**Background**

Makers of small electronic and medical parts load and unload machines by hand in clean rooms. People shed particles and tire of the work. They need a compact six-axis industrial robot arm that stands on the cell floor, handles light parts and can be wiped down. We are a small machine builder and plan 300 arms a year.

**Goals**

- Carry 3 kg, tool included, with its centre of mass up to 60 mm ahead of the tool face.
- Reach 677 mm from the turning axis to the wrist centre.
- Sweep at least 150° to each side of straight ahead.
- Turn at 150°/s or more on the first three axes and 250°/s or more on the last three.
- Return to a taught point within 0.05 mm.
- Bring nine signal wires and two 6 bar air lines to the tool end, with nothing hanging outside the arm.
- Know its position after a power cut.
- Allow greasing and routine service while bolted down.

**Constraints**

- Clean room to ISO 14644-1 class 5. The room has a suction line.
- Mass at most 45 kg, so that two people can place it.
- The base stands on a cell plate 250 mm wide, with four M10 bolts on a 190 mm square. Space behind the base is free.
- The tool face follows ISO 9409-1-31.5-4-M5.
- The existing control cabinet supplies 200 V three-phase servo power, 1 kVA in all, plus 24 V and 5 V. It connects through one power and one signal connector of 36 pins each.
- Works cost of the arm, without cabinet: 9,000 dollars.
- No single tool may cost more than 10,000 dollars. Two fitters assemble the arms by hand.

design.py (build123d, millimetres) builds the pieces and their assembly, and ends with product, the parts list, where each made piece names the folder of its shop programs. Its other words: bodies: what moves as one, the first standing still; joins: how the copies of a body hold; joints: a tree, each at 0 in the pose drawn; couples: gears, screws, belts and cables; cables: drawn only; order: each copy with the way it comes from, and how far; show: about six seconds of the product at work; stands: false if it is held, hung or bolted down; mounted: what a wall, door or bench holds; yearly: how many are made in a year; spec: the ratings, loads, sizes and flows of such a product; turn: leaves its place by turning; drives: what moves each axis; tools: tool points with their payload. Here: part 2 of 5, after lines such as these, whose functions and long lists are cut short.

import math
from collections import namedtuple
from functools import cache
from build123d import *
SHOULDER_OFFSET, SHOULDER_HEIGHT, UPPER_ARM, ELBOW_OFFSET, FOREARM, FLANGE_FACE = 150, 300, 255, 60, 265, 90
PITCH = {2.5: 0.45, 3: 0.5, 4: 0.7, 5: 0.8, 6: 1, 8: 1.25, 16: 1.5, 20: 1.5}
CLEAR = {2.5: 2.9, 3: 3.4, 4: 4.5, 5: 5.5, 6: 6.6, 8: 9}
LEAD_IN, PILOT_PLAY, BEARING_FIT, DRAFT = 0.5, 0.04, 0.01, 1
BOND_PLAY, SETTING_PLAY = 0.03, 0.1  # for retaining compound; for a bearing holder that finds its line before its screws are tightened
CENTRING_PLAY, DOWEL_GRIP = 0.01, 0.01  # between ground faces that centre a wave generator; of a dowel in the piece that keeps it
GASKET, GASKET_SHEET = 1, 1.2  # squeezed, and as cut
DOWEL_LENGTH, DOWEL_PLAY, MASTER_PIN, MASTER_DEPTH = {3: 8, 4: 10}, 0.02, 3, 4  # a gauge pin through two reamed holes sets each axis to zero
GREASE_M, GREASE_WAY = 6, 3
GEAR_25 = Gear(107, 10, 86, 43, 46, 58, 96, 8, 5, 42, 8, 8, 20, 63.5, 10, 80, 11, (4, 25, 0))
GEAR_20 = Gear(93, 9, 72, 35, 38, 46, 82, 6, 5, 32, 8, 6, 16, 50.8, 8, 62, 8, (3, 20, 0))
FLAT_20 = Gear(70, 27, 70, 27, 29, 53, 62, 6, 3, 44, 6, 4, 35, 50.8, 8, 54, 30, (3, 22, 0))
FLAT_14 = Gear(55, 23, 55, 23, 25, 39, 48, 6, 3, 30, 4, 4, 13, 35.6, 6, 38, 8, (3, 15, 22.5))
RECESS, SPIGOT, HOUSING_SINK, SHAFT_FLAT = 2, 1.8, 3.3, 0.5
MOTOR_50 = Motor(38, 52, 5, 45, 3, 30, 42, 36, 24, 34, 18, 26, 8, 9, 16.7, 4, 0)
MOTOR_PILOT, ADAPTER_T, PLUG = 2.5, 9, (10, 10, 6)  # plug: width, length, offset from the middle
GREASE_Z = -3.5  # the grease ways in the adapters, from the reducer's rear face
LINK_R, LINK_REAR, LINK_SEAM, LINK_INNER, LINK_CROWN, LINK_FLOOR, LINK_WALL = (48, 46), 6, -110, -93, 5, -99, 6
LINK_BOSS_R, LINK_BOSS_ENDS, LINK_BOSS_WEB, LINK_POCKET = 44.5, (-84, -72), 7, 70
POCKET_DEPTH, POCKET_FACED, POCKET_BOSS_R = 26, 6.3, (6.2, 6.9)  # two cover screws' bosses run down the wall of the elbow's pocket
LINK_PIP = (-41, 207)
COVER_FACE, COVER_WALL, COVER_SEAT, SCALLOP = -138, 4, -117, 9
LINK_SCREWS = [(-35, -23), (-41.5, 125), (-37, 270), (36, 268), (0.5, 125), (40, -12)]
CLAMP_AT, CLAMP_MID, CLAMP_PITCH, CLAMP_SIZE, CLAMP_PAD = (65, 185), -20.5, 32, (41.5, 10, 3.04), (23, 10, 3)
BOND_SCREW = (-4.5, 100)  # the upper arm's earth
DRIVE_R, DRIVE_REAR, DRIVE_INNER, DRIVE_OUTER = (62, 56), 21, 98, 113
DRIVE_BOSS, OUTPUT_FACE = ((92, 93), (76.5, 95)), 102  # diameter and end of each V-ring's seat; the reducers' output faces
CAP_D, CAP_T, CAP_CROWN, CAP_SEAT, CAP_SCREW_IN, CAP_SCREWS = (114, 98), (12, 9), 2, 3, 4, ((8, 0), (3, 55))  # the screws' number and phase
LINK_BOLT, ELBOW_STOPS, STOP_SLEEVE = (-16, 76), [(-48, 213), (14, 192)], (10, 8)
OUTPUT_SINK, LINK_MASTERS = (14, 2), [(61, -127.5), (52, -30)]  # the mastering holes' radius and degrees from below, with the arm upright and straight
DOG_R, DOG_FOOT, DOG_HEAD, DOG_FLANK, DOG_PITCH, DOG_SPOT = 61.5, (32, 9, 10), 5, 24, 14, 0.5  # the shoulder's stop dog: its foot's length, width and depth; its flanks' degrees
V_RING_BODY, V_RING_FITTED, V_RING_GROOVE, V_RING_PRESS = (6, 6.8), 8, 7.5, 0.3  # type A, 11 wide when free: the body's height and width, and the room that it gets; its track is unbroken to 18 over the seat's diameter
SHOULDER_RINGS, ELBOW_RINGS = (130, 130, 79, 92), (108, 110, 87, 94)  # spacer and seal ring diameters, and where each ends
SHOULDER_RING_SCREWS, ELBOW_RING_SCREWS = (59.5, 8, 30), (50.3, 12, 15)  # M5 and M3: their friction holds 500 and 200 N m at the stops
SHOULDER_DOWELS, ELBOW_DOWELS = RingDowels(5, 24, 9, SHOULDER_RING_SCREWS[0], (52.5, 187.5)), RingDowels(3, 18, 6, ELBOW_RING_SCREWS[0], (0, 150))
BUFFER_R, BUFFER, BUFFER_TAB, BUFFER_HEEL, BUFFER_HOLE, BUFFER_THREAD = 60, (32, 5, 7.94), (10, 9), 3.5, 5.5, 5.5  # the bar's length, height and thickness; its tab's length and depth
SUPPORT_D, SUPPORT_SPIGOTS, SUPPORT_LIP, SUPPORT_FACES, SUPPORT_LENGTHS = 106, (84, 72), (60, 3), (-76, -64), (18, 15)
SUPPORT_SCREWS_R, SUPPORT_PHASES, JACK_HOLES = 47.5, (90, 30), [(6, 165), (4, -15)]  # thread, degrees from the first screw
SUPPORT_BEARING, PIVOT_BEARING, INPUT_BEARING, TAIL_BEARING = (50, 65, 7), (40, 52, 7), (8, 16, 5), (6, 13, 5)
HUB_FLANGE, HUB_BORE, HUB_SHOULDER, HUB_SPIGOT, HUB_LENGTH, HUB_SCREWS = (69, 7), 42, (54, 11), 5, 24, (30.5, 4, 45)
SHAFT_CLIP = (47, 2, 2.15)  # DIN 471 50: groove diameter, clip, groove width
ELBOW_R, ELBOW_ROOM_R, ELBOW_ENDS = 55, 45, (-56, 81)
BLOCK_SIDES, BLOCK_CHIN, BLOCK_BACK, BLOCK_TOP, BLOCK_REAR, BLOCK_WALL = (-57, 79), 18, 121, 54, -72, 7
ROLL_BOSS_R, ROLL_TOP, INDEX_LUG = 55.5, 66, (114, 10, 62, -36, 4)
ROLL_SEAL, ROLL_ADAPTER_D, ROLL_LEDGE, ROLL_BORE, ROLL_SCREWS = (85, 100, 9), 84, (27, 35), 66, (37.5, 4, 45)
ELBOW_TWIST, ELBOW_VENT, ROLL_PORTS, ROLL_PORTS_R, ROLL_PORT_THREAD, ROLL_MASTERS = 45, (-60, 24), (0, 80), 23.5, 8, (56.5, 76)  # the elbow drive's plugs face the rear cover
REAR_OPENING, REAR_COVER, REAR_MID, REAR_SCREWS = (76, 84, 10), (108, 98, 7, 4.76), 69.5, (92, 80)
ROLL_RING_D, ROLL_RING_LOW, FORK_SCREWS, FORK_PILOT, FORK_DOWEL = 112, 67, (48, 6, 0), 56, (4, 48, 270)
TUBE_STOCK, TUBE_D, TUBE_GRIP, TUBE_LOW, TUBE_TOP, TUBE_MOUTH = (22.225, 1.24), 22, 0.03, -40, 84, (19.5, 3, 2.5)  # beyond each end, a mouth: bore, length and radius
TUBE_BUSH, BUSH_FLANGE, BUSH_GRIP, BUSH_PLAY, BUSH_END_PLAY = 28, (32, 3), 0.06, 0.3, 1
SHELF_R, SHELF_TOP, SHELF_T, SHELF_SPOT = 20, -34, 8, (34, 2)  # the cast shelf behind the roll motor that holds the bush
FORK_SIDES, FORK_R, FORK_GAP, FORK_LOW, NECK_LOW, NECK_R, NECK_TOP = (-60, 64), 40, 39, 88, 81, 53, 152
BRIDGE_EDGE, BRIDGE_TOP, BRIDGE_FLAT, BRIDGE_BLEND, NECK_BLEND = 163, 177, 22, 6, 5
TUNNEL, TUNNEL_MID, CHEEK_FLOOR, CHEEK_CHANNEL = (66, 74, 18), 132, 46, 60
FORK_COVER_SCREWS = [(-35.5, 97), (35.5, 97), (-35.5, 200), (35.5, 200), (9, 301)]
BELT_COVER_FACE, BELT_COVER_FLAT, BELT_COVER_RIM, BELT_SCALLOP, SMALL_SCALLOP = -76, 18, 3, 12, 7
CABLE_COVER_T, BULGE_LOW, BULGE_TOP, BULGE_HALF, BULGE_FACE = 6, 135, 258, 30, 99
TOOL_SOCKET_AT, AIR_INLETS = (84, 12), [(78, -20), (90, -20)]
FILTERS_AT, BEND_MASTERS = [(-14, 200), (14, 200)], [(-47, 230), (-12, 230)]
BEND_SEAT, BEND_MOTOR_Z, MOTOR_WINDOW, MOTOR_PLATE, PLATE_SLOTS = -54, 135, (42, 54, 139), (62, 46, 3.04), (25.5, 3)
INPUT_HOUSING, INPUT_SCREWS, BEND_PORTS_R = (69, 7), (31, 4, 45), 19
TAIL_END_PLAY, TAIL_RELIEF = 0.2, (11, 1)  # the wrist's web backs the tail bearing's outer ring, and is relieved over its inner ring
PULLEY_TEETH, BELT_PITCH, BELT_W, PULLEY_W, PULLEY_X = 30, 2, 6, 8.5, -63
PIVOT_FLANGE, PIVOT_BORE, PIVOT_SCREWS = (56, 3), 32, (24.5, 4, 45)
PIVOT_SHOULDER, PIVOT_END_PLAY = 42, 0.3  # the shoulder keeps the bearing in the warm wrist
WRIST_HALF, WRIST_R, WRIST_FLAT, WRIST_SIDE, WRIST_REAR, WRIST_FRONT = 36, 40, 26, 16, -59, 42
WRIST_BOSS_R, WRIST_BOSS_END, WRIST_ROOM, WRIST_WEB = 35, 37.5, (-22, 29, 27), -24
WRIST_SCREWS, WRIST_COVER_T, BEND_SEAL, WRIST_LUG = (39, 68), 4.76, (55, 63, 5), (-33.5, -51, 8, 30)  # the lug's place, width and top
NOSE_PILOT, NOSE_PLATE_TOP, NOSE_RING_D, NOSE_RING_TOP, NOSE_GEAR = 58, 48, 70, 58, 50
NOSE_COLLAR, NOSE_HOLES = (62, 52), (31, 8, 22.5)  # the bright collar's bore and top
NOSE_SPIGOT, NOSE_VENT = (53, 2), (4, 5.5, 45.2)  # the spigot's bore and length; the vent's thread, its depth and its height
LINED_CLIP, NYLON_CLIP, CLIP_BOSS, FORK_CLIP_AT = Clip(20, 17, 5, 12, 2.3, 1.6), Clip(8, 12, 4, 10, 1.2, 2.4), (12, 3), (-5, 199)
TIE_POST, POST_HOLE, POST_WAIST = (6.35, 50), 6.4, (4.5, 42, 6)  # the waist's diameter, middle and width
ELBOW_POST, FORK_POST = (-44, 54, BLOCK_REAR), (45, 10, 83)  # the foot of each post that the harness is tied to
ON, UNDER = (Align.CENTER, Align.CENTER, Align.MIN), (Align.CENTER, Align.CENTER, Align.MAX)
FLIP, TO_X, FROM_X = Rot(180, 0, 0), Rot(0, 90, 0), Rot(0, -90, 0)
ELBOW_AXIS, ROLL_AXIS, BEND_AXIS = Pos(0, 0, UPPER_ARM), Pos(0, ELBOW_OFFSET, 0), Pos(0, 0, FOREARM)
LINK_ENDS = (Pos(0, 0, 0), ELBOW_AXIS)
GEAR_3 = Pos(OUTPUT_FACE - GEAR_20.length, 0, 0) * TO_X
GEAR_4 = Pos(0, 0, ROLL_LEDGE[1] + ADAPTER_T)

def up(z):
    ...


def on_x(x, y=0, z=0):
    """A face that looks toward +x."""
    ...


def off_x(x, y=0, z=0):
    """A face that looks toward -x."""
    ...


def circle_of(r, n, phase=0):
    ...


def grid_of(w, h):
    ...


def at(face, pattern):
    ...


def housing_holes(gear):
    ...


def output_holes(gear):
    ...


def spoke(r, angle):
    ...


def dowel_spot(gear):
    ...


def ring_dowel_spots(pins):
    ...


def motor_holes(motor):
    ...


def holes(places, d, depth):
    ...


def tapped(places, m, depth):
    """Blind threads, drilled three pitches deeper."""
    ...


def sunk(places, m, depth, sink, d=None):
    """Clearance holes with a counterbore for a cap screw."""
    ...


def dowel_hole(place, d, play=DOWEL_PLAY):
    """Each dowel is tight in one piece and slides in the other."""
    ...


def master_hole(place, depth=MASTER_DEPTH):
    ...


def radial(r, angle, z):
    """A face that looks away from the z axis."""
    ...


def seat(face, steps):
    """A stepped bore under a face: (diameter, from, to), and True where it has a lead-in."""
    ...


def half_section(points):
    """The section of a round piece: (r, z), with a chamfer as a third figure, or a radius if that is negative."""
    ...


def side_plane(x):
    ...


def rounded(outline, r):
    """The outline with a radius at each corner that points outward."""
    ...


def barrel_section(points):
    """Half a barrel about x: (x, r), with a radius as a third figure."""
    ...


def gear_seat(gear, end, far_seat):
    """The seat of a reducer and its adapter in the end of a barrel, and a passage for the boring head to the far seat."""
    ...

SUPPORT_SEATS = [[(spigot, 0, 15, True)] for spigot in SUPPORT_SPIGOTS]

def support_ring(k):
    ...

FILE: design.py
def make_shoulder_support_ring():
    return support_ring(0)


def make_elbow_support_ring():
    return support_ring(1)


HUB_GROOVE, HUB_JOURNAL, HUB_PILOT = HUB_SHOULDER[1] + SUPPORT_BEARING[2], (SUPPORT_BEARING[0] + BEARING_FIT) / 2, (SUPPORT_BEARING[0] - PILOT_PLAY) / 2
HUB_PROFILE = [(HUB_BORE / 2, -HUB_SPIGOT, 1), (HUB_PILOT, -HUB_SPIGOT, LEAD_IN), (HUB_PILOT, 0), (HUB_FLANGE[0] / 2, 0, LEAD_IN), (HUB_FLANGE[0] / 2, HUB_FLANGE[1], 0.3),
               (HUB_SHOULDER[0] / 2, HUB_FLANGE[1]), (HUB_SHOULDER[0] / 2, HUB_SHOULDER[1]), (HUB_JOURNAL, HUB_SHOULDER[1]), (HUB_JOURNAL, HUB_GROOVE), (SHAFT_CLIP[0] / 2, HUB_GROOVE),
               (SHAFT_CLIP[0] / 2, HUB_GROOVE + SHAFT_CLIP[2]), (HUB_JOURNAL, HUB_GROOVE + SHAFT_CLIP[2]), (HUB_JOURNAL, HUB_LENGTH, LEAD_IN), (HUB_BORE / 2, HUB_LENGTH, 1)]


def make_hollow_hub():
    with BuildPart() as hub:
        revolve(half_section(HUB_PROFILE), Axis.Z)
        holes(at(up(HUB_FLANGE[1]), circle_of(*HUB_SCREWS)), 4, HUB_FLANGE[1])
    return hub.part


# ================================================================ upper arm
def link_outline(radii, rear, plane, inset=0, bosses=()):
    """Two round ends, a straight front edge, and a rear edge that is set back."""
    low, high, rear = radii[0] - inset, radii[1] - inset, rear - inset
    tilt = (low - high) / UPPER_ARM
    across = math.sqrt(1 - tilt * tilt)
    with BuildSketch(plane) as outline:
        Circle(low)
        with Locations((0, UPPER_ARM)):
            Circle(high)
        Polygon((-low * across, low * tilt), (rear, 0), (rear, UPPER_ARM), (-high * across, UPPER_ARM + high * tilt), align=None)
        fillet([v for v in vertices() if abs(v.X - rear) < 0.01], 20 + inset)
        for spots, r in bosses:
            with Locations(*spots):
                Circle(r, mode=Mode.SUBTRACT)
    return outline.sketch


CLAMP_SCREWS, CLAMP_BOSSES = ([(CLAMP_MID + side * pitch / 2, z) for z in CLAMP_AT for side in (-1, 1)] for pitch in (CLAMP_PITCH, CLAMP_PITCH + 5))
HUB_FLOORS = [end * off_x(x - LINK_BOSS_WEB) for end, x in zip(LINK_ENDS, LINK_BOSS_ENDS)]
HUB_FACES = [end * on_x(x) for end, x in zip(LINK_ENDS, LINK_BOSS_ENDS)]
HUB_SEAT = [(SUPPORT_BEARING[0], 0, LINK_BOSS_WEB, True)]


@cache
def cable_link_body():
    with BuildPart() as link:
        extrude(link_outline(LINK_R, LINK_REAR, side_plane(LINK_SEAM)), amount=LINK_INNER + LINK_CROWN + 1 - LINK_SEAM, taper=1.5)
        with BuildSketch(Plane.XZ):
            crown = [(LINK_INNER, UPPER_ARM - 30), (LINK_INNER + LINK_CROWN, UPPER_ARM / 2), (LINK_INNER, 30)]
            Polygon((LINK_INNER, -60), (0, -60), (0, UPPER_ARM + 60), (LINK_INNER, UPPER_ARM + 60), *crown, align=None)
        extrude(amount=60, both=True, mode=Mode.SUBTRACT)
        for end, x in zip(LINK_ENDS, LINK_BOSS_ENDS):
            with Locations(end * on_x(LINK_INNER - 2)):
                Cone(LINK_BOSS_R + 0.6, LINK_BOSS_R - 0.1, x - LINK_INNER + 2, align=ON)
        with Locations(on_x(LINK_INNER - 2, *LINK_PIP)):
            Cone(5, 4, 11, align=ON)
    return link.part


@cache
def cable_link_room():
    with BuildPart() as room:
        outline = link_outline(LINK_R, LINK_REAR, side_plane(LINK_SEAM - 3), LINK_WALL - 0.3, [(LINK_SCREWS, 5.8), (CLAMP_BOSSES, 6.3), ([(BOND_SCREW[0] + 2.5, BOND_SCREW[1])], 6.8)])
        extrude(rounded(outline, 3), amount=LINK_FLOOR - LINK_SEAM + 3, dir=(1, 0, 0), taper=1.5 * DRAFT)
        fillet(room.faces().sort_by(Axis.X)[-1].edges(), 2)
        with BuildPart():
            for floor in HUB_FLOORS:
                add(floor * revolve(half_section([(0, 2), (LINK_POCKET / 2 + 2, 2, -2), (LINK_POCKET / 2 + 2.6, POCKET_DEPTH), (0, POCKET_DEPTH)]), Axis.Z, mode=Mode.PRIVATE))
            with Locations(*[on_x(HUB_FLOORS[1].position.X, y, z) for y, z in LINK_SCREWS if z > UPPER_ARM]):
                Cone(*POCKET_BOSS_R, POCKET_DEPTH, align=UNDER, mode=Mode.SUBTRACT)
    return room.part


def make_cable_link():
    with BuildPart() as link:
        add(cable_link_body())
        add(cable_link_room(), mode=Mode.SUBTRACT)
        for floor, face in zip(HUB_FLOORS, HUB_FACES):
            holes([floor * up(POCKET_FACED)], LINK_POCKET, POCKET_FACED)
            seat(face, HUB_SEAT)
            holes(at(floor, circle_of(*HUB_SCREWS)), CLEAR[4], LINK_BOSS_WEB)
        tapped([off_x(LINK_SEAM, *p) for p in [*LINK_SCREWS, BOND_SCREW]], 4, 10.5)
        tapped([off_x(LINK_SEAM, *p) for p in CLAMP_SCREWS], 3, 8)
    return link.part


@cache
def link_cover_body():
    with BuildPart() as cover:
        extrude(link_outline(LINK_R, LINK_REAR, side_plane(LINK_SEAM - GASKET)), amount=COVER_FACE - LINK_SEAM + GASKET, taper=5)
        fillet(cover.faces().sort_by(Axis.X)[0].edges(), 9)
    return cover.part


@cache
def link_cover_room():
    with BuildPart() as room:
        extrude(link_outline(LINK_R, LINK_REAR, side_plane(LINK_SEAM + 3), COVER_WALL + 0.2), amount=COVER_FACE + COVER_WALL - LINK_SEAM - 3, taper=5)
        fillet(room.faces().sort_by(Axis.X)[0].edges(), 5)
        with Locations(*[on_x(COVER_FACE, *p) for p in LINK_SCREWS]):
            Cone(SCALLOP / 2 + 4.5, SCALLOP / 2 + 3.2, 35, align=ON, mode=Mode.SUBTRACT)
    return room.part


def make_link_cover():
    with BuildPart() as cover:
        add(link_cover_body())
        add(link_cover_room(), mode=Mode.SUBTRACT)
        for y, z in LINK_SCREWS:
            holes([off_x(COVER_SEAT, y, z)], CLEAR[4], 10)
        with BuildSketch(side_plane(COVER_SEAT)):
            for (y, z), angle in zip(LINK_SCREWS, scallop_ways(LINK_SCREWS, CLAMP_MID, (0, UPPER_ARM))):
                with Locations(Location((y, z), angle) * Pos(5, 0)):
                    SlotCenterToCenter(10, SCALLOP)
        extrude(amount=COVER_FACE - COVER_SEAT, mode=Mode.SUBTRACT)
    return cover.part


def scallop_ways(screws, middle, ends):
    """The way in which each screw's scallop opens: outward from a round end, or else across the cover."""
    return [math.degrees(math.atan2(z - ends[z > ends[1]], y)) if not ends[0] < z < ends[1] else 180 * (y < middle) for y, z in screws]


def make_link_gasket():
    with BuildPart() as gasket:
        with BuildSketch():
            add(link_outline(LINK_R, LINK_REAR, Plane.XY))
            add(link_outline(LINK_R, LINK_REAR, Plane.XY, LINK_WALL, [(LINK_SCREWS, 5.5)]), mode=Mode.SUBTRACT)
            with Locations(*LINK_SCREWS):
                Circle(CLEAR[4] / 2, mode=Mode.SUBTRACT)
        extrude(amount=GASKET_SHEET)
    return gasket.part


def make_harness_clamp():
    with BuildPart() as clamp:
        with BuildSketch():
            RectangleRounded(*CLAMP_SIZE[:2], 3)
            with GridLocations(CLAMP_PITCH, 0, 2, 1):
                Circle(CLEAR[3] / 2, mode=Mode.SUBTRACT)
        extrude(amount=CLAMP_SIZE[2])
    return clamp.part


def make_clamp_pad():
    with BuildPart() as pad:
        Box(*CLAMP_PAD, align=UNDER)
    return pad.part


DRIVE_GEARS = (GEAR_25, GEAR_20)
DRIVE_FACES = [end * off_x(boss[1]) for end, boss in zip(LINK_ENDS, DRIVE_BOSS)]
DRIVE_SEATS = [[(gear.body_d + 1, 0, OUTPUT_FACE - RECESS - x), (gear.out_d, OUTPUT_FACE - RECESS - x, OUTPUT_FACE - x, True)] for gear, (_, x) in zip(DRIVE_GEARS, DRIVE_BOSS)]
CAP_FACES = [end * on_x(DRIVE_OUTER) for end in LINK_ENDS]
CAP_SPOTS = [circle_of(d / 2 - CAP_SCREW_IN, *pattern) for d, pattern in zip(CAP_D, CAP_SCREWS)]
LINK_MASTER_SPOTS = [face * spoke(*place) for face, place in zip(CAP_FACES, LINK_MASTERS)]
DOG_FACE, DOG_HOLES = off_x(DRIVE_INNER, 0, DOG_R) * Rot(0, 0, -90), circle_of(DOG_PITCH / 2, 2)  # y points away from the shoulder's axis
DOG_SCREWS = at(DOG_FACE * up(DRIVE_INNER - DRIVE_OUTER) * FLIP, DOG_HOLES)
V_RING_FLOORS = [rings[3] + V_RING_FITTED for rings in (SHOULDER_RINGS, ELBOW_RINGS)]


@cache
def drive_link_body():
    with BuildPart() as link:
        extrude(link_outline(DRIVE_R, DRIVE_REAR, side_plane(DRIVE_INNER)), amount=DRIVE_OUTER - DRIVE_INNER, taper=2)
        fillet(link.faces().sort_by(Axis.X)[-1].edges(), 3)
        for end, (d, x) in zip(LINK_ENDS, DRIVE_BOSS):
            with Locations(end * on_x(x)):
                Cylinder(d / 2, DRIVE_INNER - x, align=ON)
    return link.part


def dog_outline(play=0):
    with BuildSketch() as outline:
        SlotOverall(DOG_FOOT[0] - play, DOG_FOOT[1] - play)
    return outline.sketch


def dog_flanks():
    """Each flank meets its buffer's tip squarely."""
    flank = math.radians(DOG_FLANK)
    side = [(((DOG_R + y) * math.sin(flank) - BUFFER[0] / 2) / math.cos(flank), y) for y in (-DOG_FOOT[1] / 2 - 1, DOG_FOOT[1] / 2 + 1)]
    with BuildSketch() as wedge:
        Polygon(*side, *[(-x, y) for x, y in side[::-1]], align=None)
        fillet(vertices(), 0.5)
    return wedge.sketch


def make_stop_dog():
    """Let into the drive link like a key: the buffer's 6.7 kN press on the casting with 75 MPa."""
    with BuildPart() as dog:
        extrude(dog_outline(PILOT_PLAY), amount=DOG_HEAD)
        extrude(dog_flanks(), amount=DOG_HEAD, mode=Mode.INTERSECT)
        extrude(dog_outline(PILOT_PLAY), amount=-DOG_FOOT[2])
        chamfer(dog.edges().group_by(Axis.Z)[0], LEAD_IN)
        tapped(at(up(-DOG_FOOT[2]) * FLIP, DOG_HOLES), 4, 7)
    return dog.part


def make_drive_link():
    with BuildPart() as link:
        add(drive_link_body())
        for face, steps, cap, spots, gear in zip(DRIVE_FACES, DRIVE_SEATS, CAP_FACES, CAP_SPOTS, DRIVE_GEARS):
            seat(face, steps)
            holes(at(cap, output_holes(gear)), CLEAR[gear.out_m], DRIVE_OUTER - OUTPUT_FACE)
            tapped(at(cap, spots), 4, 6.2)
        holes(at(CAP_FACES[0], output_holes(GEAR_25)), *OUTPUT_SINK)
        for z, (d, _), floor in zip((0, UPPER_ARM), DRIVE_BOSS, V_RING_FLOORS):
            with BuildSketch(side_plane(floor)), Locations((0, z)):
                Circle(d / 2 + V_RING_GROOVE)
                Circle(d / 2, mode=Mode.SUBTRACT)
            extrude(amount=DRIVE_INNER - floor, mode=Mode.SUBTRACT)
        tapped([off_x(DRIVE_INNER, *p) for p in (LINK_BOLT, *ELBOW_STOPS)], 6, 9.5)
        holes(CAP_FACES, GREASE_M, DRIVE_OUTER - OUTPUT_FACE)  # the grease inlets; the vents are beyond the teeth, in the barrels
        extrude(DOG_FACE * dog_outline(), amount=-DOG_FOOT[2], mode=Mode.SUBTRACT)
        sunk(DOG_SCREWS, 4, DRIVE_OUTER - DRIVE_INNER - DOG_FOOT[2], DOG_SPOT)
        for end, gear, spot in zip(LINK_ENDS, DRIVE_GEARS, LINK_MASTER_SPOTS):
            dowel_hole(end * on_x(OUTPUT_FACE) * dowel_spot(gear) * FLIP, gear.dowel[0], -DOWEL_GRIP)
            master_hole(spot, DRIVE_OUTER - DRIVE_INNER)
    return link.part

CAP_PROFILES = [[(0, t - CAP_CROWN), (d / 2 - 11, t - CAP_CROWN), (d / 2 - 11, 0), (d / 2, 0, 0.3), (d / 2, t, -4), (0, t)] for d, t in zip(CAP_D, CAP_T)]


def link_cap(k):
    with BuildPart() as cap:
        revolve(half_section(CAP_PROFILES[k]), Axis.Z)
        sunk(at(up(CAP_T[k]), CAP_SPOTS[k]), 4, CAP_T[k], CAP_T[k] - CAP_SEAT, 10)
    return cap.part


def make_shoulder_cap():
    return link_cap(0)


def make_elbow_cap():
    return link_cap(1)


# ================================================================ elbow block
@cache
def elbow_body():
    with BuildPart() as block:
        with BuildSketch(side_plane(0)) as side:
            Polygon((0, 0), (BLOCK_CHIN + 2, BLOCK_REAR - 8), (BLOCK_BACK, BLOCK_REAR - 8), (BLOCK_BACK, BLOCK_TOP), (0, BLOCK_TOP), align=None)
        for reach in BLOCK_SIDES:
            extrude(side.sketch, amount=reach, taper=DRAFT)
        split(bisect_by=Plane.XY.offset(BLOCK_REAR))
        fillet([e for e in block.edges() if e.center().Z > BLOCK_REAR + 1 and e.center().Y > BLOCK_CHIN + 2 and abs(e.center().X) > 1], 7)
        barrel = [(x, ELBOW_R - abs(x) * math.tan(math.radians(DRAFT))) for x in (BLOCK_SIDES[0] - 2, 0, ELBOW_ENDS[1])]
        revolve(barrel_section([(barrel[0][0], 0), *barrel, (barrel[-1][0], 0)]), Axis.X)
        with Locations(ROLL_AXIS * up(20) * Rot(0, 0, 90)):
            Cylinder(ROLL_BOSS_R, ROLL_TOP - 20, align=ON)
        fillet(block.edges(Select.NEW), 11)
        with BuildSketch(side_plane(0)) as lug:
            with Locations((INDEX_LUG[0], BLOCK_TOP)):
                RectangleRounded(INDEX_LUG[1], 2 * (INDEX_LUG[2] - BLOCK_TOP), 3)
        for reach in INDEX_LUG[3:]:
            extrude(lug.sketch, amount=reach, taper=DRAFT)
    return block.part


@cache
def elbow_room():
    drive_seat = OUTPUT_FACE - GEAR_20.length - ADAPTER_T
    with BuildPart() as room:
        with BuildSketch(side_plane(BLOCK_SIDES[0] + BLOCK_WALL)):
            Polygon((BLOCK_WALL, 0), (BLOCK_CHIN + 5, BLOCK_REAR + 9), (BLOCK_BACK - BLOCK_WALL, BLOCK_REAR + 9), (BLOCK_BACK - BLOCK_WALL, ROLL_LEDGE[0] - 2), (BLOCK_WALL, ROLL_LEDGE[0] - 2), align=None)
        extrude(amount=BLOCK_SIDES[1] - BLOCK_SIDES[0] - 2 * BLOCK_WALL)
        fillet(room.edges(), 4)
        with BuildPart(mode=Mode.PRIVATE) as shelf:
            with BuildSketch(ROLL_AXIS * up(SHELF_TOP)):
                SlotCenterPoint((BLOCK_SIDES[1] / 2, 0), (0, 0), 2 * SHELF_R)
            extrude(amount=-SHELF_T)
            fillet(shelf.edges().filter_by(Axis.Z, reverse=True), 2)
        add(shelf.part, mode=Mode.SUBTRACT)
        fillet(room.edges(Select.NEW), 3)
        with Locations(on_x(drive_seat - 18)):
            Cylinder(GEAR_20.pcd / 2 + 7, 20, align=ON, mode=Mode.SUBTRACT)  # a collar for the reducer's threads
        with Locations(on_x(drive_seat - BLOCK_WALL)):
            Cylinder(ELBOW_R, 30, align=ON, mode=Mode.SUBTRACT)  # the barrel's wall
        with BuildPart():
            revolve(barrel_section([(ELBOW_ENDS[0] + 11, 0), (ELBOW_ENDS[0] + 11, ELBOW_ROOM_R, 3), (drive_seat - 18, ELBOW_ROOM_R, 3), (drive_seat - 18, 0)]), Axis.X)
            with Locations(ROLL_AXIS * up(ROLL_LEDGE[0] - 2)):
                Cylinder(ROLL_ADAPTER_D / 2 + 7, 30, align=ON, mode=Mode.SUBTRACT)
        with Locations(on_x(ELBOW_ENDS[0] + 14)):
            Cylinder(SUPPORT_SPIGOTS[1] / 2 + 1.5, drive_seat - 32 - ELBOW_ENDS[0], align=ON)  # both seats are bored in one line
        with BuildSketch(Plane.XY.offset(BLOCK_REAR - 5)):
            with Locations((0, REAR_MID)):
                RectangleRounded(*REAR_OPENING)
        extrude(amount=15)
    return room.part


ELBOW_DRIVE_FACE, ELBOW_SUPPORT_FACE, ROLL_FACE, REAR_FACE = on_x(ELBOW_ENDS[1]), off_x(ELBOW_ENDS[0]), ROLL_AXIS * up(ROLL_TOP), Pos(0, REAR_MID, BLOCK_REAR) * FLIP
ELBOW_SEAT = gear_seat(GEAR_20, ELBOW_ENDS[1], SUPPORT_SPIGOTS[1])
ELBOW_SUPPORT_SEAT = [(SUPPORT_D + 6, -4, 0), *SUPPORT_SEATS[1]]
ROLL_SEAT = [(ROLL_SEAL[1], 0, ROLL_SEAL[2], True), (ROLL_ADAPTER_D, ROLL_SEAL[2], ROLL_TOP - ROLL_LEDGE[1], True), (ROLL_BORE, ROLL_TOP - ROLL_LEDGE[1], ROLL_TOP - ROLL_LEDGE[0] + 2)]
LEDGE_FACE, SHELF_FACE = ROLL_AXIS * up(ROLL_LEDGE[0]) * FLIP, ROLL_AXIS * up(SHELF_TOP)
SHELF_SEAT = [(SHELF_SPOT[0], 0, SHELF_SPOT[1]), (TUBE_BUSH, SHELF_SPOT[1], SHELF_T, True)]  # bored in line with the roll drive's seat
ELBOW_GEAR = GEAR_3 * Rot(0, 0, ELBOW_TWIST)
ELBOW_VENT_SPOT, ELBOW_VENT_WALL = ELBOW_GEAR * radial(ELBOW_R - 1.5, ELBOW_VENT[0], GREASE_Z), ELBOW_R - 1.5 - GEAR_20.flange_d / 2
ROLL_PORT_WALLS = (BLOCK_SIDES[1] - 1, (BLOCK_BACK - ELBOW_OFFSET) / math.sin(math.radians(ROLL_PORTS[1])) - 1)
ROLL_PORT_SPOTS = [ROLL_AXIS * GEAR_4 * radial(r, angle, GREASE_Z) for r, angle in zip(ROLL_PORT_WALLS, ROLL_PORTS)]  # grease inlet and vent
BLOCK_MASTER, RING_MASTER = ROLL_AXIS * radial(INDEX_LUG[0] + INDEX_LUG[1] / 2 - ELBOW_OFFSET, 90, ROLL_MASTERS[0]), radial(ROLL_RING_D / 2, 90, ROLL_MASTERS[1])


def make_elbow_block():
    with BuildPart() as block:
        add(elbow_body())
        add(elbow_room(), mode=Mode.SUBTRACT)
        seat(ELBOW_DRIVE_FACE, ELBOW_SEAT)
        tapped(at(ELBOW_DRIVE_FACE * up(-ELBOW_SEAT[0][2]) * Rot(0, 0, ELBOW_TWIST), housing_holes(GEAR_20)), GEAR_20.m, 13)
        tapped(at(ELBOW_DRIVE_FACE, circle_of(*ELBOW_RING_SCREWS)), 3, 7.5)
        holes(at(ELBOW_DRIVE_FACE, ring_dowel_spots(ELBOW_DOWELS)), ELBOW_DOWELS.d - DOWEL_GRIP, ELBOW_DOWELS.depth)
        seat(ELBOW_SUPPORT_FACE, ELBOW_SUPPORT_SEAT)
        tapped(at(ELBOW_SUPPORT_FACE, circle_of(SUPPORT_SCREWS_R, 3, SUPPORT_PHASES[1])), 4, 7.5)
        seat(ROLL_FACE, ROLL_SEAT)
        seat(SHELF_FACE, SHELF_SEAT)
        holes(at(LEDGE_FACE * up(3), circle_of(*ROLL_SCREWS)), 8, 3)
        holes(at(LEDGE_FACE, circle_of(*ROLL_SCREWS)), CLEAR[4], ROLL_LEDGE[1] - ROLL_LEDGE[0])
        holes(at(REAR_FACE, grid_of(*REAR_SCREWS)), 4, 11)
        holes([Pos(*ELBOW_POST) * FLIP], POST_HOLE, 11)
        holes([ELBOW_VENT_SPOT * up(2)], GREASE_M, ELBOW_VENT_WALL + 3)
        for spot, r in zip(ROLL_PORT_SPOTS, ROLL_PORT_WALLS):
            holes([spot * up(2)], GREASE_M, ROLL_PORT_THREAD + 2)
            holes([spot], GREASE_M - PITCH[GREASE_M], r - ROLL_ADAPTER_D / 2 + 1)
        master_hole(BLOCK_MASTER)
    return block.part


def rear_outline():
    with BuildSketch() as outline:
        RectangleRounded(*REAR_COVER[:3])
        with GridLocations(*REAR_SCREWS, 2, 2):
            Circle(CLEAR[4] / 2, mode=Mode.SUBTRACT)
    return outline.sketch


def make_elbow_cover():
    with BuildPart() as cover:
        extrude(rear_outline(), amount=REAR_COVER[3])
    return cover.part


def make_elbow_gasket():
    with BuildPart() as gasket:
        with BuildSketch():
            add(rear_outline())
            RectangleRounded(*REAR_OPENING, mode=Mode.SUBTRACT)
        extrude(amount=GASKET_SHEET)
    return gasket.part


ROLL_OUTPUT, FORK_SCREW_SINK, TUBE_SEAT = ROLL_LEDGE[1] + ADAPTER_T + FLAT_20.length, 6, TUBE_D / 2
MOUTH_R, MOUTH_TOP, MOUTH_BOSS_R = TUBE_MOUTH[0] / 2, TUBE_TOP + TUBE_MOUTH[1], TUBE_SEAT + 4
ROLL_RING_PROFILE = [(TUBE_SEAT, ROLL_OUTPUT, LEAD_IN), (FLAT_20.out_d / 2, ROLL_OUTPUT), (FLAT_20.out_d / 2, ROLL_OUTPUT - 1.5, LEAD_IN), (FLAT_20.body_d / 2 + 1, ROLL_OUTPUT - 1.5),
                     (FLAT_20.body_d / 2 + 1, ROLL_TOP - ROLL_SEAL[2] + 0.5, LEAD_IN), (ROLL_SEAL[0] / 2, ROLL_TOP - ROLL_SEAL[2] + 0.5, 1), (ROLL_SEAL[0] / 2, ROLL_RING_LOW), (ROLL_RING_D / 2, ROLL_RING_LOW, 0.5),
                     (ROLL_RING_D / 2, NECK_LOW, 1), ((FORK_PILOT - PILOT_PLAY) / 2, NECK_LOW), ((FORK_PILOT - PILOT_PLAY) / 2, NECK_LOW + 2, LEAD_IN), (MOUTH_BOSS_R, NECK_LOW + 2),
                     (MOUTH_BOSS_R, MOUTH_TOP, LEAD_IN), (MOUTH_R, MOUTH_TOP, -TUBE_MOUTH[2]), (MOUTH_R, TUBE_TOP), (TUBE_SEAT, TUBE_TOP)]
FORK_DOWEL_SPOT = up(NECK_LOW) * spoke(*FORK_DOWEL[1:])


def make_roll_ring():
    with BuildPart() as ring:
        revolve(half_section(ROLL_RING_PROFILE), Axis.Z)
        holes(at(up(NECK_LOW + 2), output_holes(FLAT_20)), CLEAR[4], 12)
        sunk(at(up(ROLL_RING_LOW) * FLIP, circle_of(*FORK_SCREWS)), 4, NECK_LOW - ROLL_RING_LOW, FORK_SCREW_SINK)
        holes([up(NECK_LOW + 2) * dowel_spot(FLAT_20)], FLAT_20.dowel[0] - DOWEL_GRIP, NECK_LOW + 2 - ROLL_OUTPUT)
        dowel_hole(FORK_DOWEL_SPOT, FORK_DOWEL[0], 0)
        master_hole(RING_MASTER)
    return ring.part


TUBE_R, TUBE_BORE_R = (TUBE_D + TUBE_GRIP) / 2, TUBE_STOCK[0] / 2 - TUBE_STOCK[1]
TUBE_PROFILE = [(TUBE_BORE_R, TUBE_LOW), (TUBE_R, TUBE_LOW, LEAD_IN), (TUBE_R, TUBE_TOP, LEAD_IN), (TUBE_BORE_R, TUBE_TOP)]


def make_guide_tube():
    """Ground to size. It is pressed into the roll ring up to a shoulder, and its other end runs in the elbow block's bush, clear of the motor."""
    with BuildPart() as tube:
        revolve(half_section(TUBE_PROFILE), Axis.Z)
    return tube.part


BUSH_R, BUSH_BORE_R, BUSH_SEAT, BUSH_FLOOR = (TUBE_BUSH + BUSH_GRIP) / 2, TUBE_R + BUSH_PLAY / 2, SHELF_TOP - SHELF_SPOT[1], TUBE_LOW - BUSH_END_PLAY
BUSH_TOP, BUSH_END = BUSH_SEAT + BUSH_FLANGE[1], BUSH_FLOOR - TUBE_MOUTH[1]
BUSH_PROFILE = [(MOUTH_R, BUSH_END, -TUBE_MOUTH[2]), (BUSH_R, BUSH_END, LEAD_IN), (BUSH_R, BUSH_SEAT), (BUSH_FLANGE[0] / 2, BUSH_SEAT), (BUSH_FLANGE[0] / 2, BUSH_TOP, 0.3),
                (BUSH_BORE_R, BUSH_TOP, LEAD_IN), (BUSH_BORE_R, BUSH_FLOOR), (MOUTH_R, BUSH_FLOOR)]


def make_tube_bush():
    """The guide tube's bearing; its round mouth takes the pull of the harness. The shelf under its flange and the tube over its floor keep it in, hot or cold."""
    with BuildPart() as bush:
        revolve(half_section(BUSH_PROFILE), Axis.Z)
    return bush.part


POST_R, WAIST_ENDS = TIE_POST[0] / 2, [POST_WAIST[1] + side * POST_WAIST[2] / 2 for side in (-1, 1)]
POST_PROFILE = [(0, 0), (POST_R, 0, LEAD_IN), (POST_R, WAIST_ENDS[0]), (POST_WAIST[0] / 2, WAIST_ENDS[0]), (POST_WAIST[0] / 2, WAIST_ENDS[1]), (POST_R, WAIST_ENDS[1]), (POST_R, TIE_POST[1], 1), (0, TIE_POST[1])]


def make_tie_post():
    """Its waist keeps the tie from walking."""
    with BuildPart() as post:
        revolve(half_section(POST_PROFILE), Axis.Z)
    return post.part


# ================================================================ fork
def fork_outline(plane, inset=0, corner=4, draft=0):
    r, low = FORK_R - inset, FORK_LOW + inset
    with BuildSketch(plane) as outline:
        Polygon((-r, low), *([(0, low - r * math.tan(math.radians(draft)))] if draft else []), (r, low), (r, FOREARM), (-r, FOREARM), align=None)
        fillet([v for v in vertices() if abs(v.Y - low) < 0.01], corner)
        with Locations((0, FOREARM)):
            Circle(FORK_R - inset)
    return outline.sketch


@cache
def fork_body():
    slope = math.tan(math.radians(DRAFT))
    with BuildPart() as fork:
        extrude(fork_outline(side_plane(FORK_SIDES[0]), draft=DRAFT), amount=FORK_SIDES[1] - FORK_SIDES[0])
        with BuildPart(mode=Mode.SUBTRACT):
            with BuildSketch(side_plane(0)):
                side = [(BRIDGE_FLAT, BRIDGE_TOP), (FORK_R + 1, BRIDGE_EDGE - 1), (FORK_R + 1, FOREARM + 50)]
                Polygon((0, BRIDGE_TOP + BRIDGE_FLAT * slope), *side, *[(-y, z) for y, z in side[::-1]], align=None)
                fillet([v for v in vertices() if v.Y == BRIDGE_TOP], 3)
            extrude(amount=FORK_GAP + 1, both=True)
            with BuildSketch():
                side = [(FORK_GAP + abs(y) * slope, y) for y in (-FORK_R - 2, 0, FORK_R + 2)]
                Polygon(*side, *[(-x, -y) for x, y in side], align=None)
            extrude(amount=FOREARM + 50, mode=Mode.INTERSECT)
            fillet([e for e in edges() if abs(e.center().X) > FORK_GAP - 1 and e.bounding_box().max.Z < BRIDGE_TOP + 1], BRIDGE_BLEND)
        fillet([e for e in fork.edges(Select.NEW) if abs(e.center().X) > FORK_GAP - 1 and e.center().Z > BRIDGE_TOP + 9 and abs(e.center().Y) > 1], 1.5)
        revolve(half_section([(0, NECK_LOW), (NECK_R, NECK_LOW), (NECK_R, FORK_LOW + 8, -25), (FORK_R - 1, NECK_TOP), (0, NECK_TOP)]), Axis.Z)
        fillet([e for e in fork.edges(Select.NEW) if abs(e.center().Y) > FORK_R - 0.01 and e.center().Z > FORK_LOW + 2], NECK_BLEND)
    return fork.part


FORK_CLIP = on_x(CHEEK_FLOOR + 2 + CLIP_BOSS[1], *FORK_CLIP_AT) * Rot(0, 0, 90)
FORK_CLIP_SCREW = FORK_CLIP * Pos(NYLON_CLIP.reach, 0, 0)


@cache
def fork_room():
    with BuildPart() as room:
        with BuildSketch(side_plane(-CHEEK_FLOOR)):
            with Locations((0, TUNNEL_MID)):
                RectangleRounded(*TUNNEL)
        extrude(amount=CHEEK_FLOOR + FORK_SIDES[1] + 5)
        fillet(room.faces().sort_by(Axis.X)[0].edges(), 2)
        with BuildPart():
            with BuildSketch(side_plane(CHEEK_FLOOR + 2)):
                with Locations((0, (TUNNEL_MID + FOREARM) / 2)):
                    SlotCenterToCenter(FOREARM - TUNNEL_MID, CHEEK_CHANNEL, rotation=90)
            extrude(amount=FORK_SIDES[1] + 3 - CHEEK_FLOOR)
            fillet(faces().sort_by(Axis.X)[0].edges(), 2)
            with Locations(FORK_CLIP_SCREW):
                Cone(CLIP_BOSS[0] / 2 + 2, CLIP_BOSS[0] / 2, CLIP_BOSS[1], align=UNDER, mode=Mode.SUBTRACT)
        with BuildSketch(side_plane(-CHEEK_FLOOR + 1)):
            with Locations((0, MOTOR_WINDOW[2])):
                RectangleRounded(*MOTOR_WINDOW[:2], 5)
        extrude(amount=-20)
        with BuildPart():
            with BuildSketch(side_plane(-CHEEK_FLOOR)):
                with Locations((0, 199)):
                    RectangleRounded(CHEEK_CHANNEL - 4, 48, 8)
            extrude(amount=-20, taper=-3)
            fillet(faces().sort_by(Axis.X)[-1].edges(), 3)
    return room.part


BELT_FACE, CABLE_FACE, NECK_FACE = BEND_AXIS * off_x(FORK_SIDES[0]), BEND_AXIS * on_x(FORK_SIDES[1]), up(NECK_LOW) * FLIP
BEND_GEAR_SEAT = [(INPUT_HOUSING[0], 0, BEND_SEAT - FORK_SIDES[0], True), (FLAT_14.body_d + 0.4, BEND_SEAT - FORK_SIDES[0], -FORK_GAP - FORK_SIDES[0])]
PIVOT_SEAT = [(PIVOT_FLANGE[0] + 1, FORK_SIDES[1] - CHEEK_FLOOR - 2, FORK_SIDES[1] - CHEEK_FLOOR), (PIVOT_SHOULDER + 2 * SETTING_PLAY, FORK_SIDES[1] - CHEEK_FLOOR, FORK_SIDES[1] - FORK_GAP, True)]
NECK_SEAT = [(FORK_PILOT, 0, 22, True)]
PLATE_POCKET = (MOTOR_PLATE[0] + 1, MOTOR_PLATE[1] + 8, 6)
SLOT_SPOTS = [off_x(BEND_SEAT, side * PLATE_SLOTS[0], BEND_MOTOR_Z) for side in (-1, 1)]
FORK_MASTER, WRIST_MASTER = (Pos(x, r, z - rise) * Rot(-90, 0, 0) for (x, z), r, rise in zip(BEND_MASTERS, (FORK_R, WRIST_R), (0, FOREARM)))


def make_fork():
    with BuildPart() as fork:
        add(fork_body())
        add(fork_room(), mode=Mode.SUBTRACT)
        seat(NECK_FACE, NECK_SEAT)
        tapped(at(NECK_FACE, circle_of(*FORK_SCREWS)), 4, 9)
        seat(BELT_FACE, BEND_GEAR_SEAT)
        tapped(at(BEND_AXIS * off_x(BEND_SEAT), circle_of(*INPUT_SCREWS)), 3, 7.5)
        with BuildSketch(side_plane(BEND_SEAT)):
            with Locations((0, BEND_MOTOR_Z)):
                RectangleRounded(*PLATE_POCKET)
        extrude(amount=-10, mode=Mode.SUBTRACT)
        holes(SLOT_SPOTS, 4, 9)
        seat(CABLE_FACE, PIVOT_SEAT)
        holes([FORK_CLIP_SCREW], NYLON_CLIP.m, FORK_CLIP_SCREW.position.X - FORK_GAP)
        holes([Pos(*FORK_POST[:2], NECK_LOW) * FLIP], POST_HOLE, 16)
        dowel_hole(FORK_DOWEL_SPOT * FLIP, FORK_DOWEL[0])
        master_hole(FORK_MASTER)
        holes(at(BEND_AXIS * on_x(CHEEK_FLOOR), circle_of(*PIVOT_SCREWS)), 3, CHEEK_FLOOR - FORK_GAP)
        tapped([side(x, *p) for side, x in zip((off_x, on_x), FORK_SIDES) for p in FORK_COVER_SCREWS], 3, 7.5)
    return fork.part


def make_fork_gasket():
    with BuildPart() as gasket:
        with BuildSketch():
            add(fork_outline(Plane.XY))
            with BuildSketch(mode=Mode.SUBTRACT):
                add(fork_outline(Plane.XY, 4.5))
                with Locations(*FORK_COVER_SCREWS[:4]):
                    Circle(4.5, mode=Mode.SUBTRACT)
                with Locations((FORK_COVER_SCREWS[4][0], FORK_COVER_SCREWS[4][1] + 1)):
                    Circle(4, mode=Mode.SUBTRACT)
            with Locations(*FORK_COVER_SCREWS):
                Circle(CLEAR[3] / 2, mode=Mode.SUBTRACT)
        extrude(amount=GASKET_SHEET)
    return gasket.part


BELT_RIM_X, CABLE_RIM_X = FORK_SIDES[0] - GASKET, FORK_SIDES[1] + GASKET
BELT_SCREW_X, CABLE_SCREW_X = BELT_RIM_X - BELT_COVER_RIM + 0.5, CABLE_RIM_X + 3


def vault(inset, rim, face):
    """The belt cover's vault: it rises from the rim in a curve to a flat crown."""
    sections = []
    for rise, spread in ((0, 0), (0.45, 0.25), (0.8, 0.6), (1, 1)):
        step = inset + spread * (FORK_R - BELT_COVER_FLAT - inset)
        sections.append(fork_outline(side_plane(rim + (face - rim) * rise), step, 4 + 4 * spread))
    return sections


@cache
def belt_cover_body():
    with BuildPart() as cover:
        sections = vault(0.1, BELT_RIM_X - BELT_COVER_RIM, BELT_COVER_FACE)
        loft([fork_outline(side_plane(BELT_RIM_X)), sections[0]], ruled=True)
        loft(sections)
    return cover.part


@cache
def belt_cover_room():
    with BuildPart() as room:
        extrude(fork_outline(side_plane(BELT_RIM_X + 3), 5), amount=-4.5)
        loft(vault(5, BELT_RIM_X - 1.5, BELT_COVER_FACE + 3.5))
        with Locations(*[on_x(BELT_COVER_FACE, *p) for p in FORK_COVER_SCREWS]):
            Cone(BELT_SCALLOP / 2 + 4, BELT_SCALLOP / 2 + 3, 22, align=ON, mode=Mode.SUBTRACT)
    return room.part


def fork_scallops(x, width):
    with BuildSketch(side_plane(x)) as scallops:
        for (y, z), angle in zip(FORK_COVER_SCREWS, scallop_ways(FORK_COVER_SCREWS, 0, (0, FOREARM))):
            with Locations(Location((y, z), angle) * Pos(5, 0)):
                SlotCenterToCenter(10, width)
    return scallops.sketch


def make_belt_cover():
    with BuildPart() as cover:
        add(belt_cover_body())
        add(belt_cover_room(), mode=Mode.SUBTRACT)
        extrude(fork_scallops(BELT_SCREW_X, BELT_SCALLOP), amount=-15, mode=Mode.SUBTRACT)
        holes([off_x(BELT_SCREW_X, *p) for p in FORK_COVER_SCREWS], CLEAR[3], 5)
    return cover.part


def bulge(inset, x):
    """The housing for the tool's lines on the cable cover."""
    low, top, face = BULGE_LOW + inset, BULGE_TOP - 1.5 * inset, BULGE_FACE - inset
    with BuildPart() as housing:
        with BuildSketch(side_plane(x)):
            with Locations((0, (low + top) / 2)):
                Rectangle(2 * (BULGE_HALF - inset), top - low)
        extrude(amount=face - x, taper=1.5)
        chamfer(housing.faces().sort_by(Axis.X)[-1].edges().sort_by(Axis.Z)[0], 13 - inset / 2)
        fillet([e for e in housing.edges() if e.center().X > x + 1], 3)
    return housing.part


@cache
def cable_cover_body():
    with BuildPart() as cover:
        extrude(fork_outline(side_plane(CABLE_RIM_X)), amount=CABLE_COVER_T, taper=2)
        fillet(cover.faces().sort_by(Axis.X)[-1].edges(), 1.5)
        add(bulge(0, CABLE_RIM_X + 2))
        fillet(cover.edges(Select.NEW), 2)
    return cover.part


@cache
def cable_cover_room():
    return bulge(4, CABLE_RIM_X - 3)


SOCKET_FACE = BULGE_TOP - 2
TOOL_SOCKET_SPOT, AIR_SPOTS = Pos(*TOOL_SOCKET_AT, SOCKET_FACE), [Pos(*p, SOCKET_FACE) for p in AIR_INLETS]
FILTER_SPOTS = [on_x(BULGE_FACE, *p) for p in FILTERS_AT]


def make_cable_cover():
    with BuildPart() as cover:
        add(cable_cover_body())
        add(cable_cover_room(), mode=Mode.SUBTRACT)
        extrude(fork_scallops(CABLE_SCREW_X, SMALL_SCALLOP), amount=CABLE_COVER_T, mode=Mode.SUBTRACT)
        holes([on_x(CABLE_SCREW_X, *p) for p in FORK_COVER_SCREWS], CLEAR[3], 5)
        holes([TOOL_SOCKET_SPOT * up(2)], 22, 2)
        holes([TOOL_SOCKET_SPOT], 16, 8)
        holes([spot * up(2) for spot in AIR_SPOTS], 10, 2)
        holes(AIR_SPOTS + FILTER_SPOTS, 5, 8)
    return cover.part


# ================================================================ wrist drive
INPUT_SEAT = (INPUT_BEARING[1] - BEARING_FIT) / 2
INPUT_PROFILE = [(6.5, -INPUT_BEARING[2]), (6.5, -INPUT_HOUSING[1]), ((INPUT_HOUSING[0] - PILOT_PLAY) / 2, -INPUT_HOUSING[1], 0.3), ((INPUT_HOUSING[0] - PILOT_PLAY) / 2, 0, LEAD_IN),
                 ((FLAT_14.recess_d - PILOT_PLAY) / 2, 0), ((FLAT_14.recess_d - PILOT_PLAY) / 2, SPIGOT, LEAD_IN), (10, SPIGOT), (10, 0), (INPUT_SEAT, 0, LEAD_IN), (INPUT_SEAT, -INPUT_BEARING[2])]
INPUT_SINK, BEND_PORTS = 3.3, at(up(-INPUT_HOUSING[1]) * FLIP, circle_of(BEND_PORTS_R, 2))


def make_input_housing():
    with BuildPart() as housing:
        revolve(half_section(INPUT_PROFILE), Axis.Z)
        holes(housing_holes(FLAT_14), 3, INPUT_HOUSING[1])
        sunk(at(up(-INPUT_HOUSING[1]) * FLIP, circle_of(*INPUT_SCREWS)), 3, INPUT_HOUSING[1], INPUT_SINK)
        holes(BEND_PORTS, 5, INPUT_HOUSING[1] + SPIGOT)  # grease inlet and vent
    return housing.part


TAIL_Z, SHAFT_END = FLAT_14.length - TAIL_END_PLAY - TAIL_BEARING[2], PULLEY_X - PULLEY_W - BEND_SEAT + 0.5
JOURNAL_R, TAIL_R = (INPUT_BEARING[0] + BEARING_FIT / 2) / 2, (TAIL_BEARING[0] + BEARING_FIT / 2) / 2
INPUT_SHAFT_PROFILE = [(0, SHAFT_END), (JOURNAL_R, SHAFT_END, 0.4), (JOURNAL_R, 0), (5, 0), (5, 1), (JOURNAL_R, 1), (JOURNAL_R, TAIL_Z), (TAIL_R, TAIL_Z), (TAIL_R, TAIL_Z + TAIL_BEARING[2], 0.4), (0, TAIL_Z + TAIL_BEARING[2])]
SHAFT_FLATS = [(SHAFT_END, PULLEY_X - BEND_SEAT), (1, TAIL_Z)]


def make_input_shaft():
    with BuildPart() as shaft:
        revolve(half_section(INPUT_SHAFT_PROFILE), Axis.Z)
        for start, end in SHAFT_FLATS:
            with Locations((4 - SHAFT_FLAT, 0, start)):
                Box(2, 8, end - start, align=(Align.MIN, Align.CENTER, Align.MIN), mode=Mode.SUBTRACT)
    return shaft.part


def make_motor_plate():
    with BuildPart() as plate:
        with BuildSketch():
            RectangleRounded(MOTOR_PLATE[1], MOTOR_PLATE[0], 6)
            Circle(MOTOR_50.pilot_d / 2 + 0.1, mode=Mode.SUBTRACT)
            with GridLocations(0, 2 * PLATE_SLOTS[0], 1, 2):
                SlotCenterToCenter(PLATE_SLOTS[1], CLEAR[4], mode=Mode.SUBTRACT)  # the belt is tensioned here
        extrude(amount=MOTOR_PLATE[2])
        holes(at(up(MOTOR_PLATE[2]), motor_holes(MOTOR_50)), 3, MOTOR_PLATE[2])
    return plate.part


PIVOT_END, PIVOT_R = WRIST_BOSS_END - PIVOT_BEARING[2] - CHEEK_FLOOR, (PIVOT_BEARING[0] - BEARING_FIT) / 2  # the inner ring floats along it
PIVOT_STEP = PIVOT_END + PIVOT_BEARING[2] + PIVOT_END_PLAY
PIVOT_PROFILE = [(PIVOT_BORE / 2, PIVOT_END, 1), (PIVOT_R, PIVOT_END, LEAD_IN), (PIVOT_R, PIVOT_STEP), (PIVOT_SHOULDER / 2, PIVOT_STEP), (PIVOT_SHOULDER / 2, 0),
                 (PIVOT_FLANGE[0] / 2, 0, 0.3), (PIVOT_FLANGE[0] / 2, PIVOT_FLANGE[1], 0.3), (PIVOT_BORE / 2, PIVOT_FLANGE[1], 1)]


def make_wrist_pivot():
    with BuildPart() as pivot:
        revolve(half_section(PIVOT_PROFILE), Axis.Z)
        holes(at(up(PIVOT_FLANGE[1]), circle_of(*PIVOT_SCREWS)), CLEAR[3], PIVOT_FLANGE[1])
    return pivot.part


# ================================================================ wrist
def wrist_outline(z=0, screws=0):
    corner = [(WRIST_HALF, WRIST_SIDE), (WRIST_FLAT, WRIST_R)]
    half = corner + [(-x, y) for x, y in corner[::-1]]
    with BuildSketch(Plane.XY.offset(z)) as outline:
        Polygon(*half, *[(-x, -y) for x, y in half], align=None)
        fillet(vertices(), 5)
        if screws:
            with GridLocations(*WRIST_SCREWS, 2, 2):
                Circle(CLEAR[screws] / 2, mode=Mode.SUBTRACT)
    return outline.sketch


def wrist_room_outline(z):
    left, right, half = WRIST_ROOM
    with BuildSketch(Plane.XY.offset(z)) as outline:
        with Locations(((left + right) / 2, 0)):
            RectangleRounded(right - left, 2 * half, 9)
    return outline.sketch


@cache
def wrist_body():
    with BuildPart() as wrist:
        extrude(wrist_outline(WRIST_REAR), amount=WRIST_FRONT - WRIST_REAR)
        with BuildSketch(Plane.XY.offset(WRIST_REAR)):
            side = [(WRIST_HALF + (WRIST_SIDE - 1 - abs(y)) * math.tan(math.radians(1.5 * DRAFT)), y) for y in (1 - WRIST_SIDE, 0, WRIST_SIDE - 1)]
            Polygon(*side, *[(-x, -y) for x, y in side], align=None)
        extrude(amount=WRIST_FRONT - WRIST_REAR)
        with Locations(TO_X):
            Cylinder(WRIST_BOSS_R, 2 * WRIST_BOSS_END)
        with BuildSketch(Plane.XZ), Locations(WRIST_LUG[:2]):
            RectangleRounded(WRIST_LUG[2], WRIST_LUG[2], 2.5)
        extrude(amount=-WRIST_LUG[3], taper=1.5)
    return wrist.part


BEND_OUTPUT = BEND_SEAT + FLAT_14.length
WRIST_GEAR_FACE, WRIST_PIVOT_FACE, NOSE_FACE, WRIST_REAR_FACE = off_x(-WRIST_BOSS_END), on_x(WRIST_BOSS_END), up(WRIST_FRONT), up(WRIST_REAR) * FLIP
WRIST_GEAR_SEAT = [(BEND_SEAL[1], 0, BEND_SEAL[2], True), (FLAT_14.body_d + 2, BEND_SEAL[2], WRIST_BOSS_END + BEND_OUTPUT - 1.5),
                   (FLAT_14.out_d, WRIST_BOSS_END + BEND_OUTPUT - 1.5, WRIST_BOSS_END + BEND_OUTPUT, True)]

WRIST_PIVOT_SEAT = [(PIVOT_BEARING[1] - 2 * BEARING_FIT, 0, PIVOT_BEARING[2], True), (PIVOT_BEARING[1] - 4, PIVOT_BEARING[2], 12), (41, WRIST_BOSS_END - WRIST_WEB - 3, WRIST_BOSS_END - WRIST_WEB)]
NOSE_SEAT = [(NOSE_PILOT, 0, 6, True)]


def make_wrist_body():
    with BuildPart() as wrist:
        add(wrist_body())
        extrude(wrist_room_outline(WRIST_REAR), amount=WRIST_FRONT - WRIST_REAR, mode=Mode.SUBTRACT)
        seat(WRIST_GEAR_FACE, WRIST_GEAR_SEAT)
        holes([off_x(BEND_OUTPUT)], *TAIL_RELIEF)
        seat(WRIST_PIVOT_FACE, WRIST_PIVOT_SEAT)
        holes(at(on_x(WRIST_WEB), output_holes(FLAT_14)), CLEAR[4], WRIST_WEB - BEND_OUTPUT)
        holes([on_x(WRIST_WEB) * dowel_spot(FLAT_14)], FLAT_14.dowel[0] - DOWEL_GRIP, WRIST_WEB - BEND_OUTPUT)
        master_hole(WRIST_MASTER)
        seat(NOSE_FACE, NOSE_SEAT)
        tapped(at(NOSE_FACE, grid_of(*WRIST_SCREWS)), 4, 11.5)
        tapped(at(WRIST_REAR_FACE, grid_of(*WRIST_SCREWS)), 3, 7.5)
    return wrist.part


def make_wrist_cover():
    with BuildPart() as cover:
        extrude(wrist_outline(screws=3), amount=WRIST_COVER_T)
    return cover.part


def make_wrist_gasket():
    with BuildPart() as gasket:
        extrude(wrist_outline(screws=3), amount=GASKET_SHEET)
        extrude(wrist_room_outline(0), amount=GASKET_SHEET, mode=Mode.SUBTRACT)
    return gasket.part


NOSE_MOTOR = NOSE_GEAR - MOTOR_50.shoulder + 1
NOSE_BLANK_R, NOSE_SPIGOT_END = 48.5, WRIST_FRONT - NOSE_SPIGOT[1]
NOSE_VENT_SPOT, NOSE_VENT_WAY = radial(WRIST_HALF, 0, NOSE_VENT[2]), WRIST_HALF - MOTOR_50.pilot_d / 2 + 1
NOSE_PLATE_PROFILE = [(MOTOR_50.pilot_d / 2, NOSE_MOTOR, LEAD_IN), (NOSE_SPIGOT[0] / 2, NOSE_MOTOR), (NOSE_SPIGOT[0] / 2, NOSE_SPIGOT_END, 0.3),
                      ((NOSE_PILOT - PILOT_PLAY) / 2, NOSE_SPIGOT_END, LEAD_IN), ((NOSE_PILOT - PILOT_PLAY) / 2, WRIST_FRONT), (NOSE_BLANK_R, WRIST_FRONT),
                      (NOSE_BLANK_R, NOSE_PLATE_TOP), (NOSE_RING_D / 2, NOSE_PLATE_TOP), (NOSE_RING_D / 2, NOSE_COLLAR[1], 0.4), (NOSE_COLLAR[0] / 2, NOSE_COLLAR[1], LEAD_IN),
                      (NOSE_COLLAR[0] / 2, NOSE_PLATE_TOP), (MOTOR_50.pilot_d / 2, NOSE_PLATE_TOP, LEAD_IN)]


def make_nose_plate():
    """The vent of axis 6 leads from the room between the gear's teeth and the motor's oil seal to a plug in its edge."""
    with BuildPart() as plate:
        revolve(half_section(NOSE_PLATE_PROFILE), Axis.Z)
        extrude(wrist_outline(NOSE_SPIGOT_END, 4), amount=NOSE_COLLAR[1] - NOSE_SPIGOT_END, mode=Mode.INTERSECT)
        holes(at(up(NOSE_PLATE_TOP), housing_holes(FLAT_14) + motor_holes(MOTOR_50)), 3, NOSE_PLATE_TOP - NOSE_MOTOR)
        holes([NOSE_VENT_SPOT], *NOSE_VENT[:2])
        holes([NOSE_VENT_SPOT], NOSE_VENT[0] - PITCH[NOSE_VENT[0]], NOSE_VENT_WAY)
    return plate.part


NOSE_STEP = NOSE_COLLAR[0] / 2 - 0.2
NOSE_RING_PROFILE = [(10, NOSE_PLATE_TOP - 2), ((MOTOR_50.pilot_d - PILOT_PLAY) / 2, NOSE_PLATE_TOP - 2, LEAD_IN), ((MOTOR_50.pilot_d - PILOT_PLAY) / 2, NOSE_PLATE_TOP), (NOSE_STEP, NOSE_PLATE_TOP, LEAD_IN),
                     (NOSE_STEP, NOSE_COLLAR[1] + 0.2), (NOSE_RING_D / 2, NOSE_COLLAR[1] + 0.2, 0.4), (NOSE_RING_D / 2, NOSE_RING_TOP, 1.5), (FLAT_14.body_d / 2, NOSE_RING_TOP, LEAD_IN), (FLAT_14.body_d / 2, NOSE_GEAR), (10, NOSE_GEAR)]


def make_nose_ring():
    with BuildPart() as ring:
        revolve(half_section(NOSE_RING_PROFILE), Axis.Z)
        holes(at(up(NOSE_GEAR), housing_holes(FLAT_14)), CLEAR[3], NOSE_GEAR - NOSE_PLATE_TOP)
        holes(at(up(NOSE_RING_TOP), circle_of(*NOSE_HOLES)), MASTER_PIN + DOWEL_PLAY, 3.5)  # a gauge from one of them to the tool's pin hole sets axis 6 to zero
    return ring.part


FLANGE_LOW, FLANGE_SINK = NOSE_GEAR + FLAT_14.length, 4.5
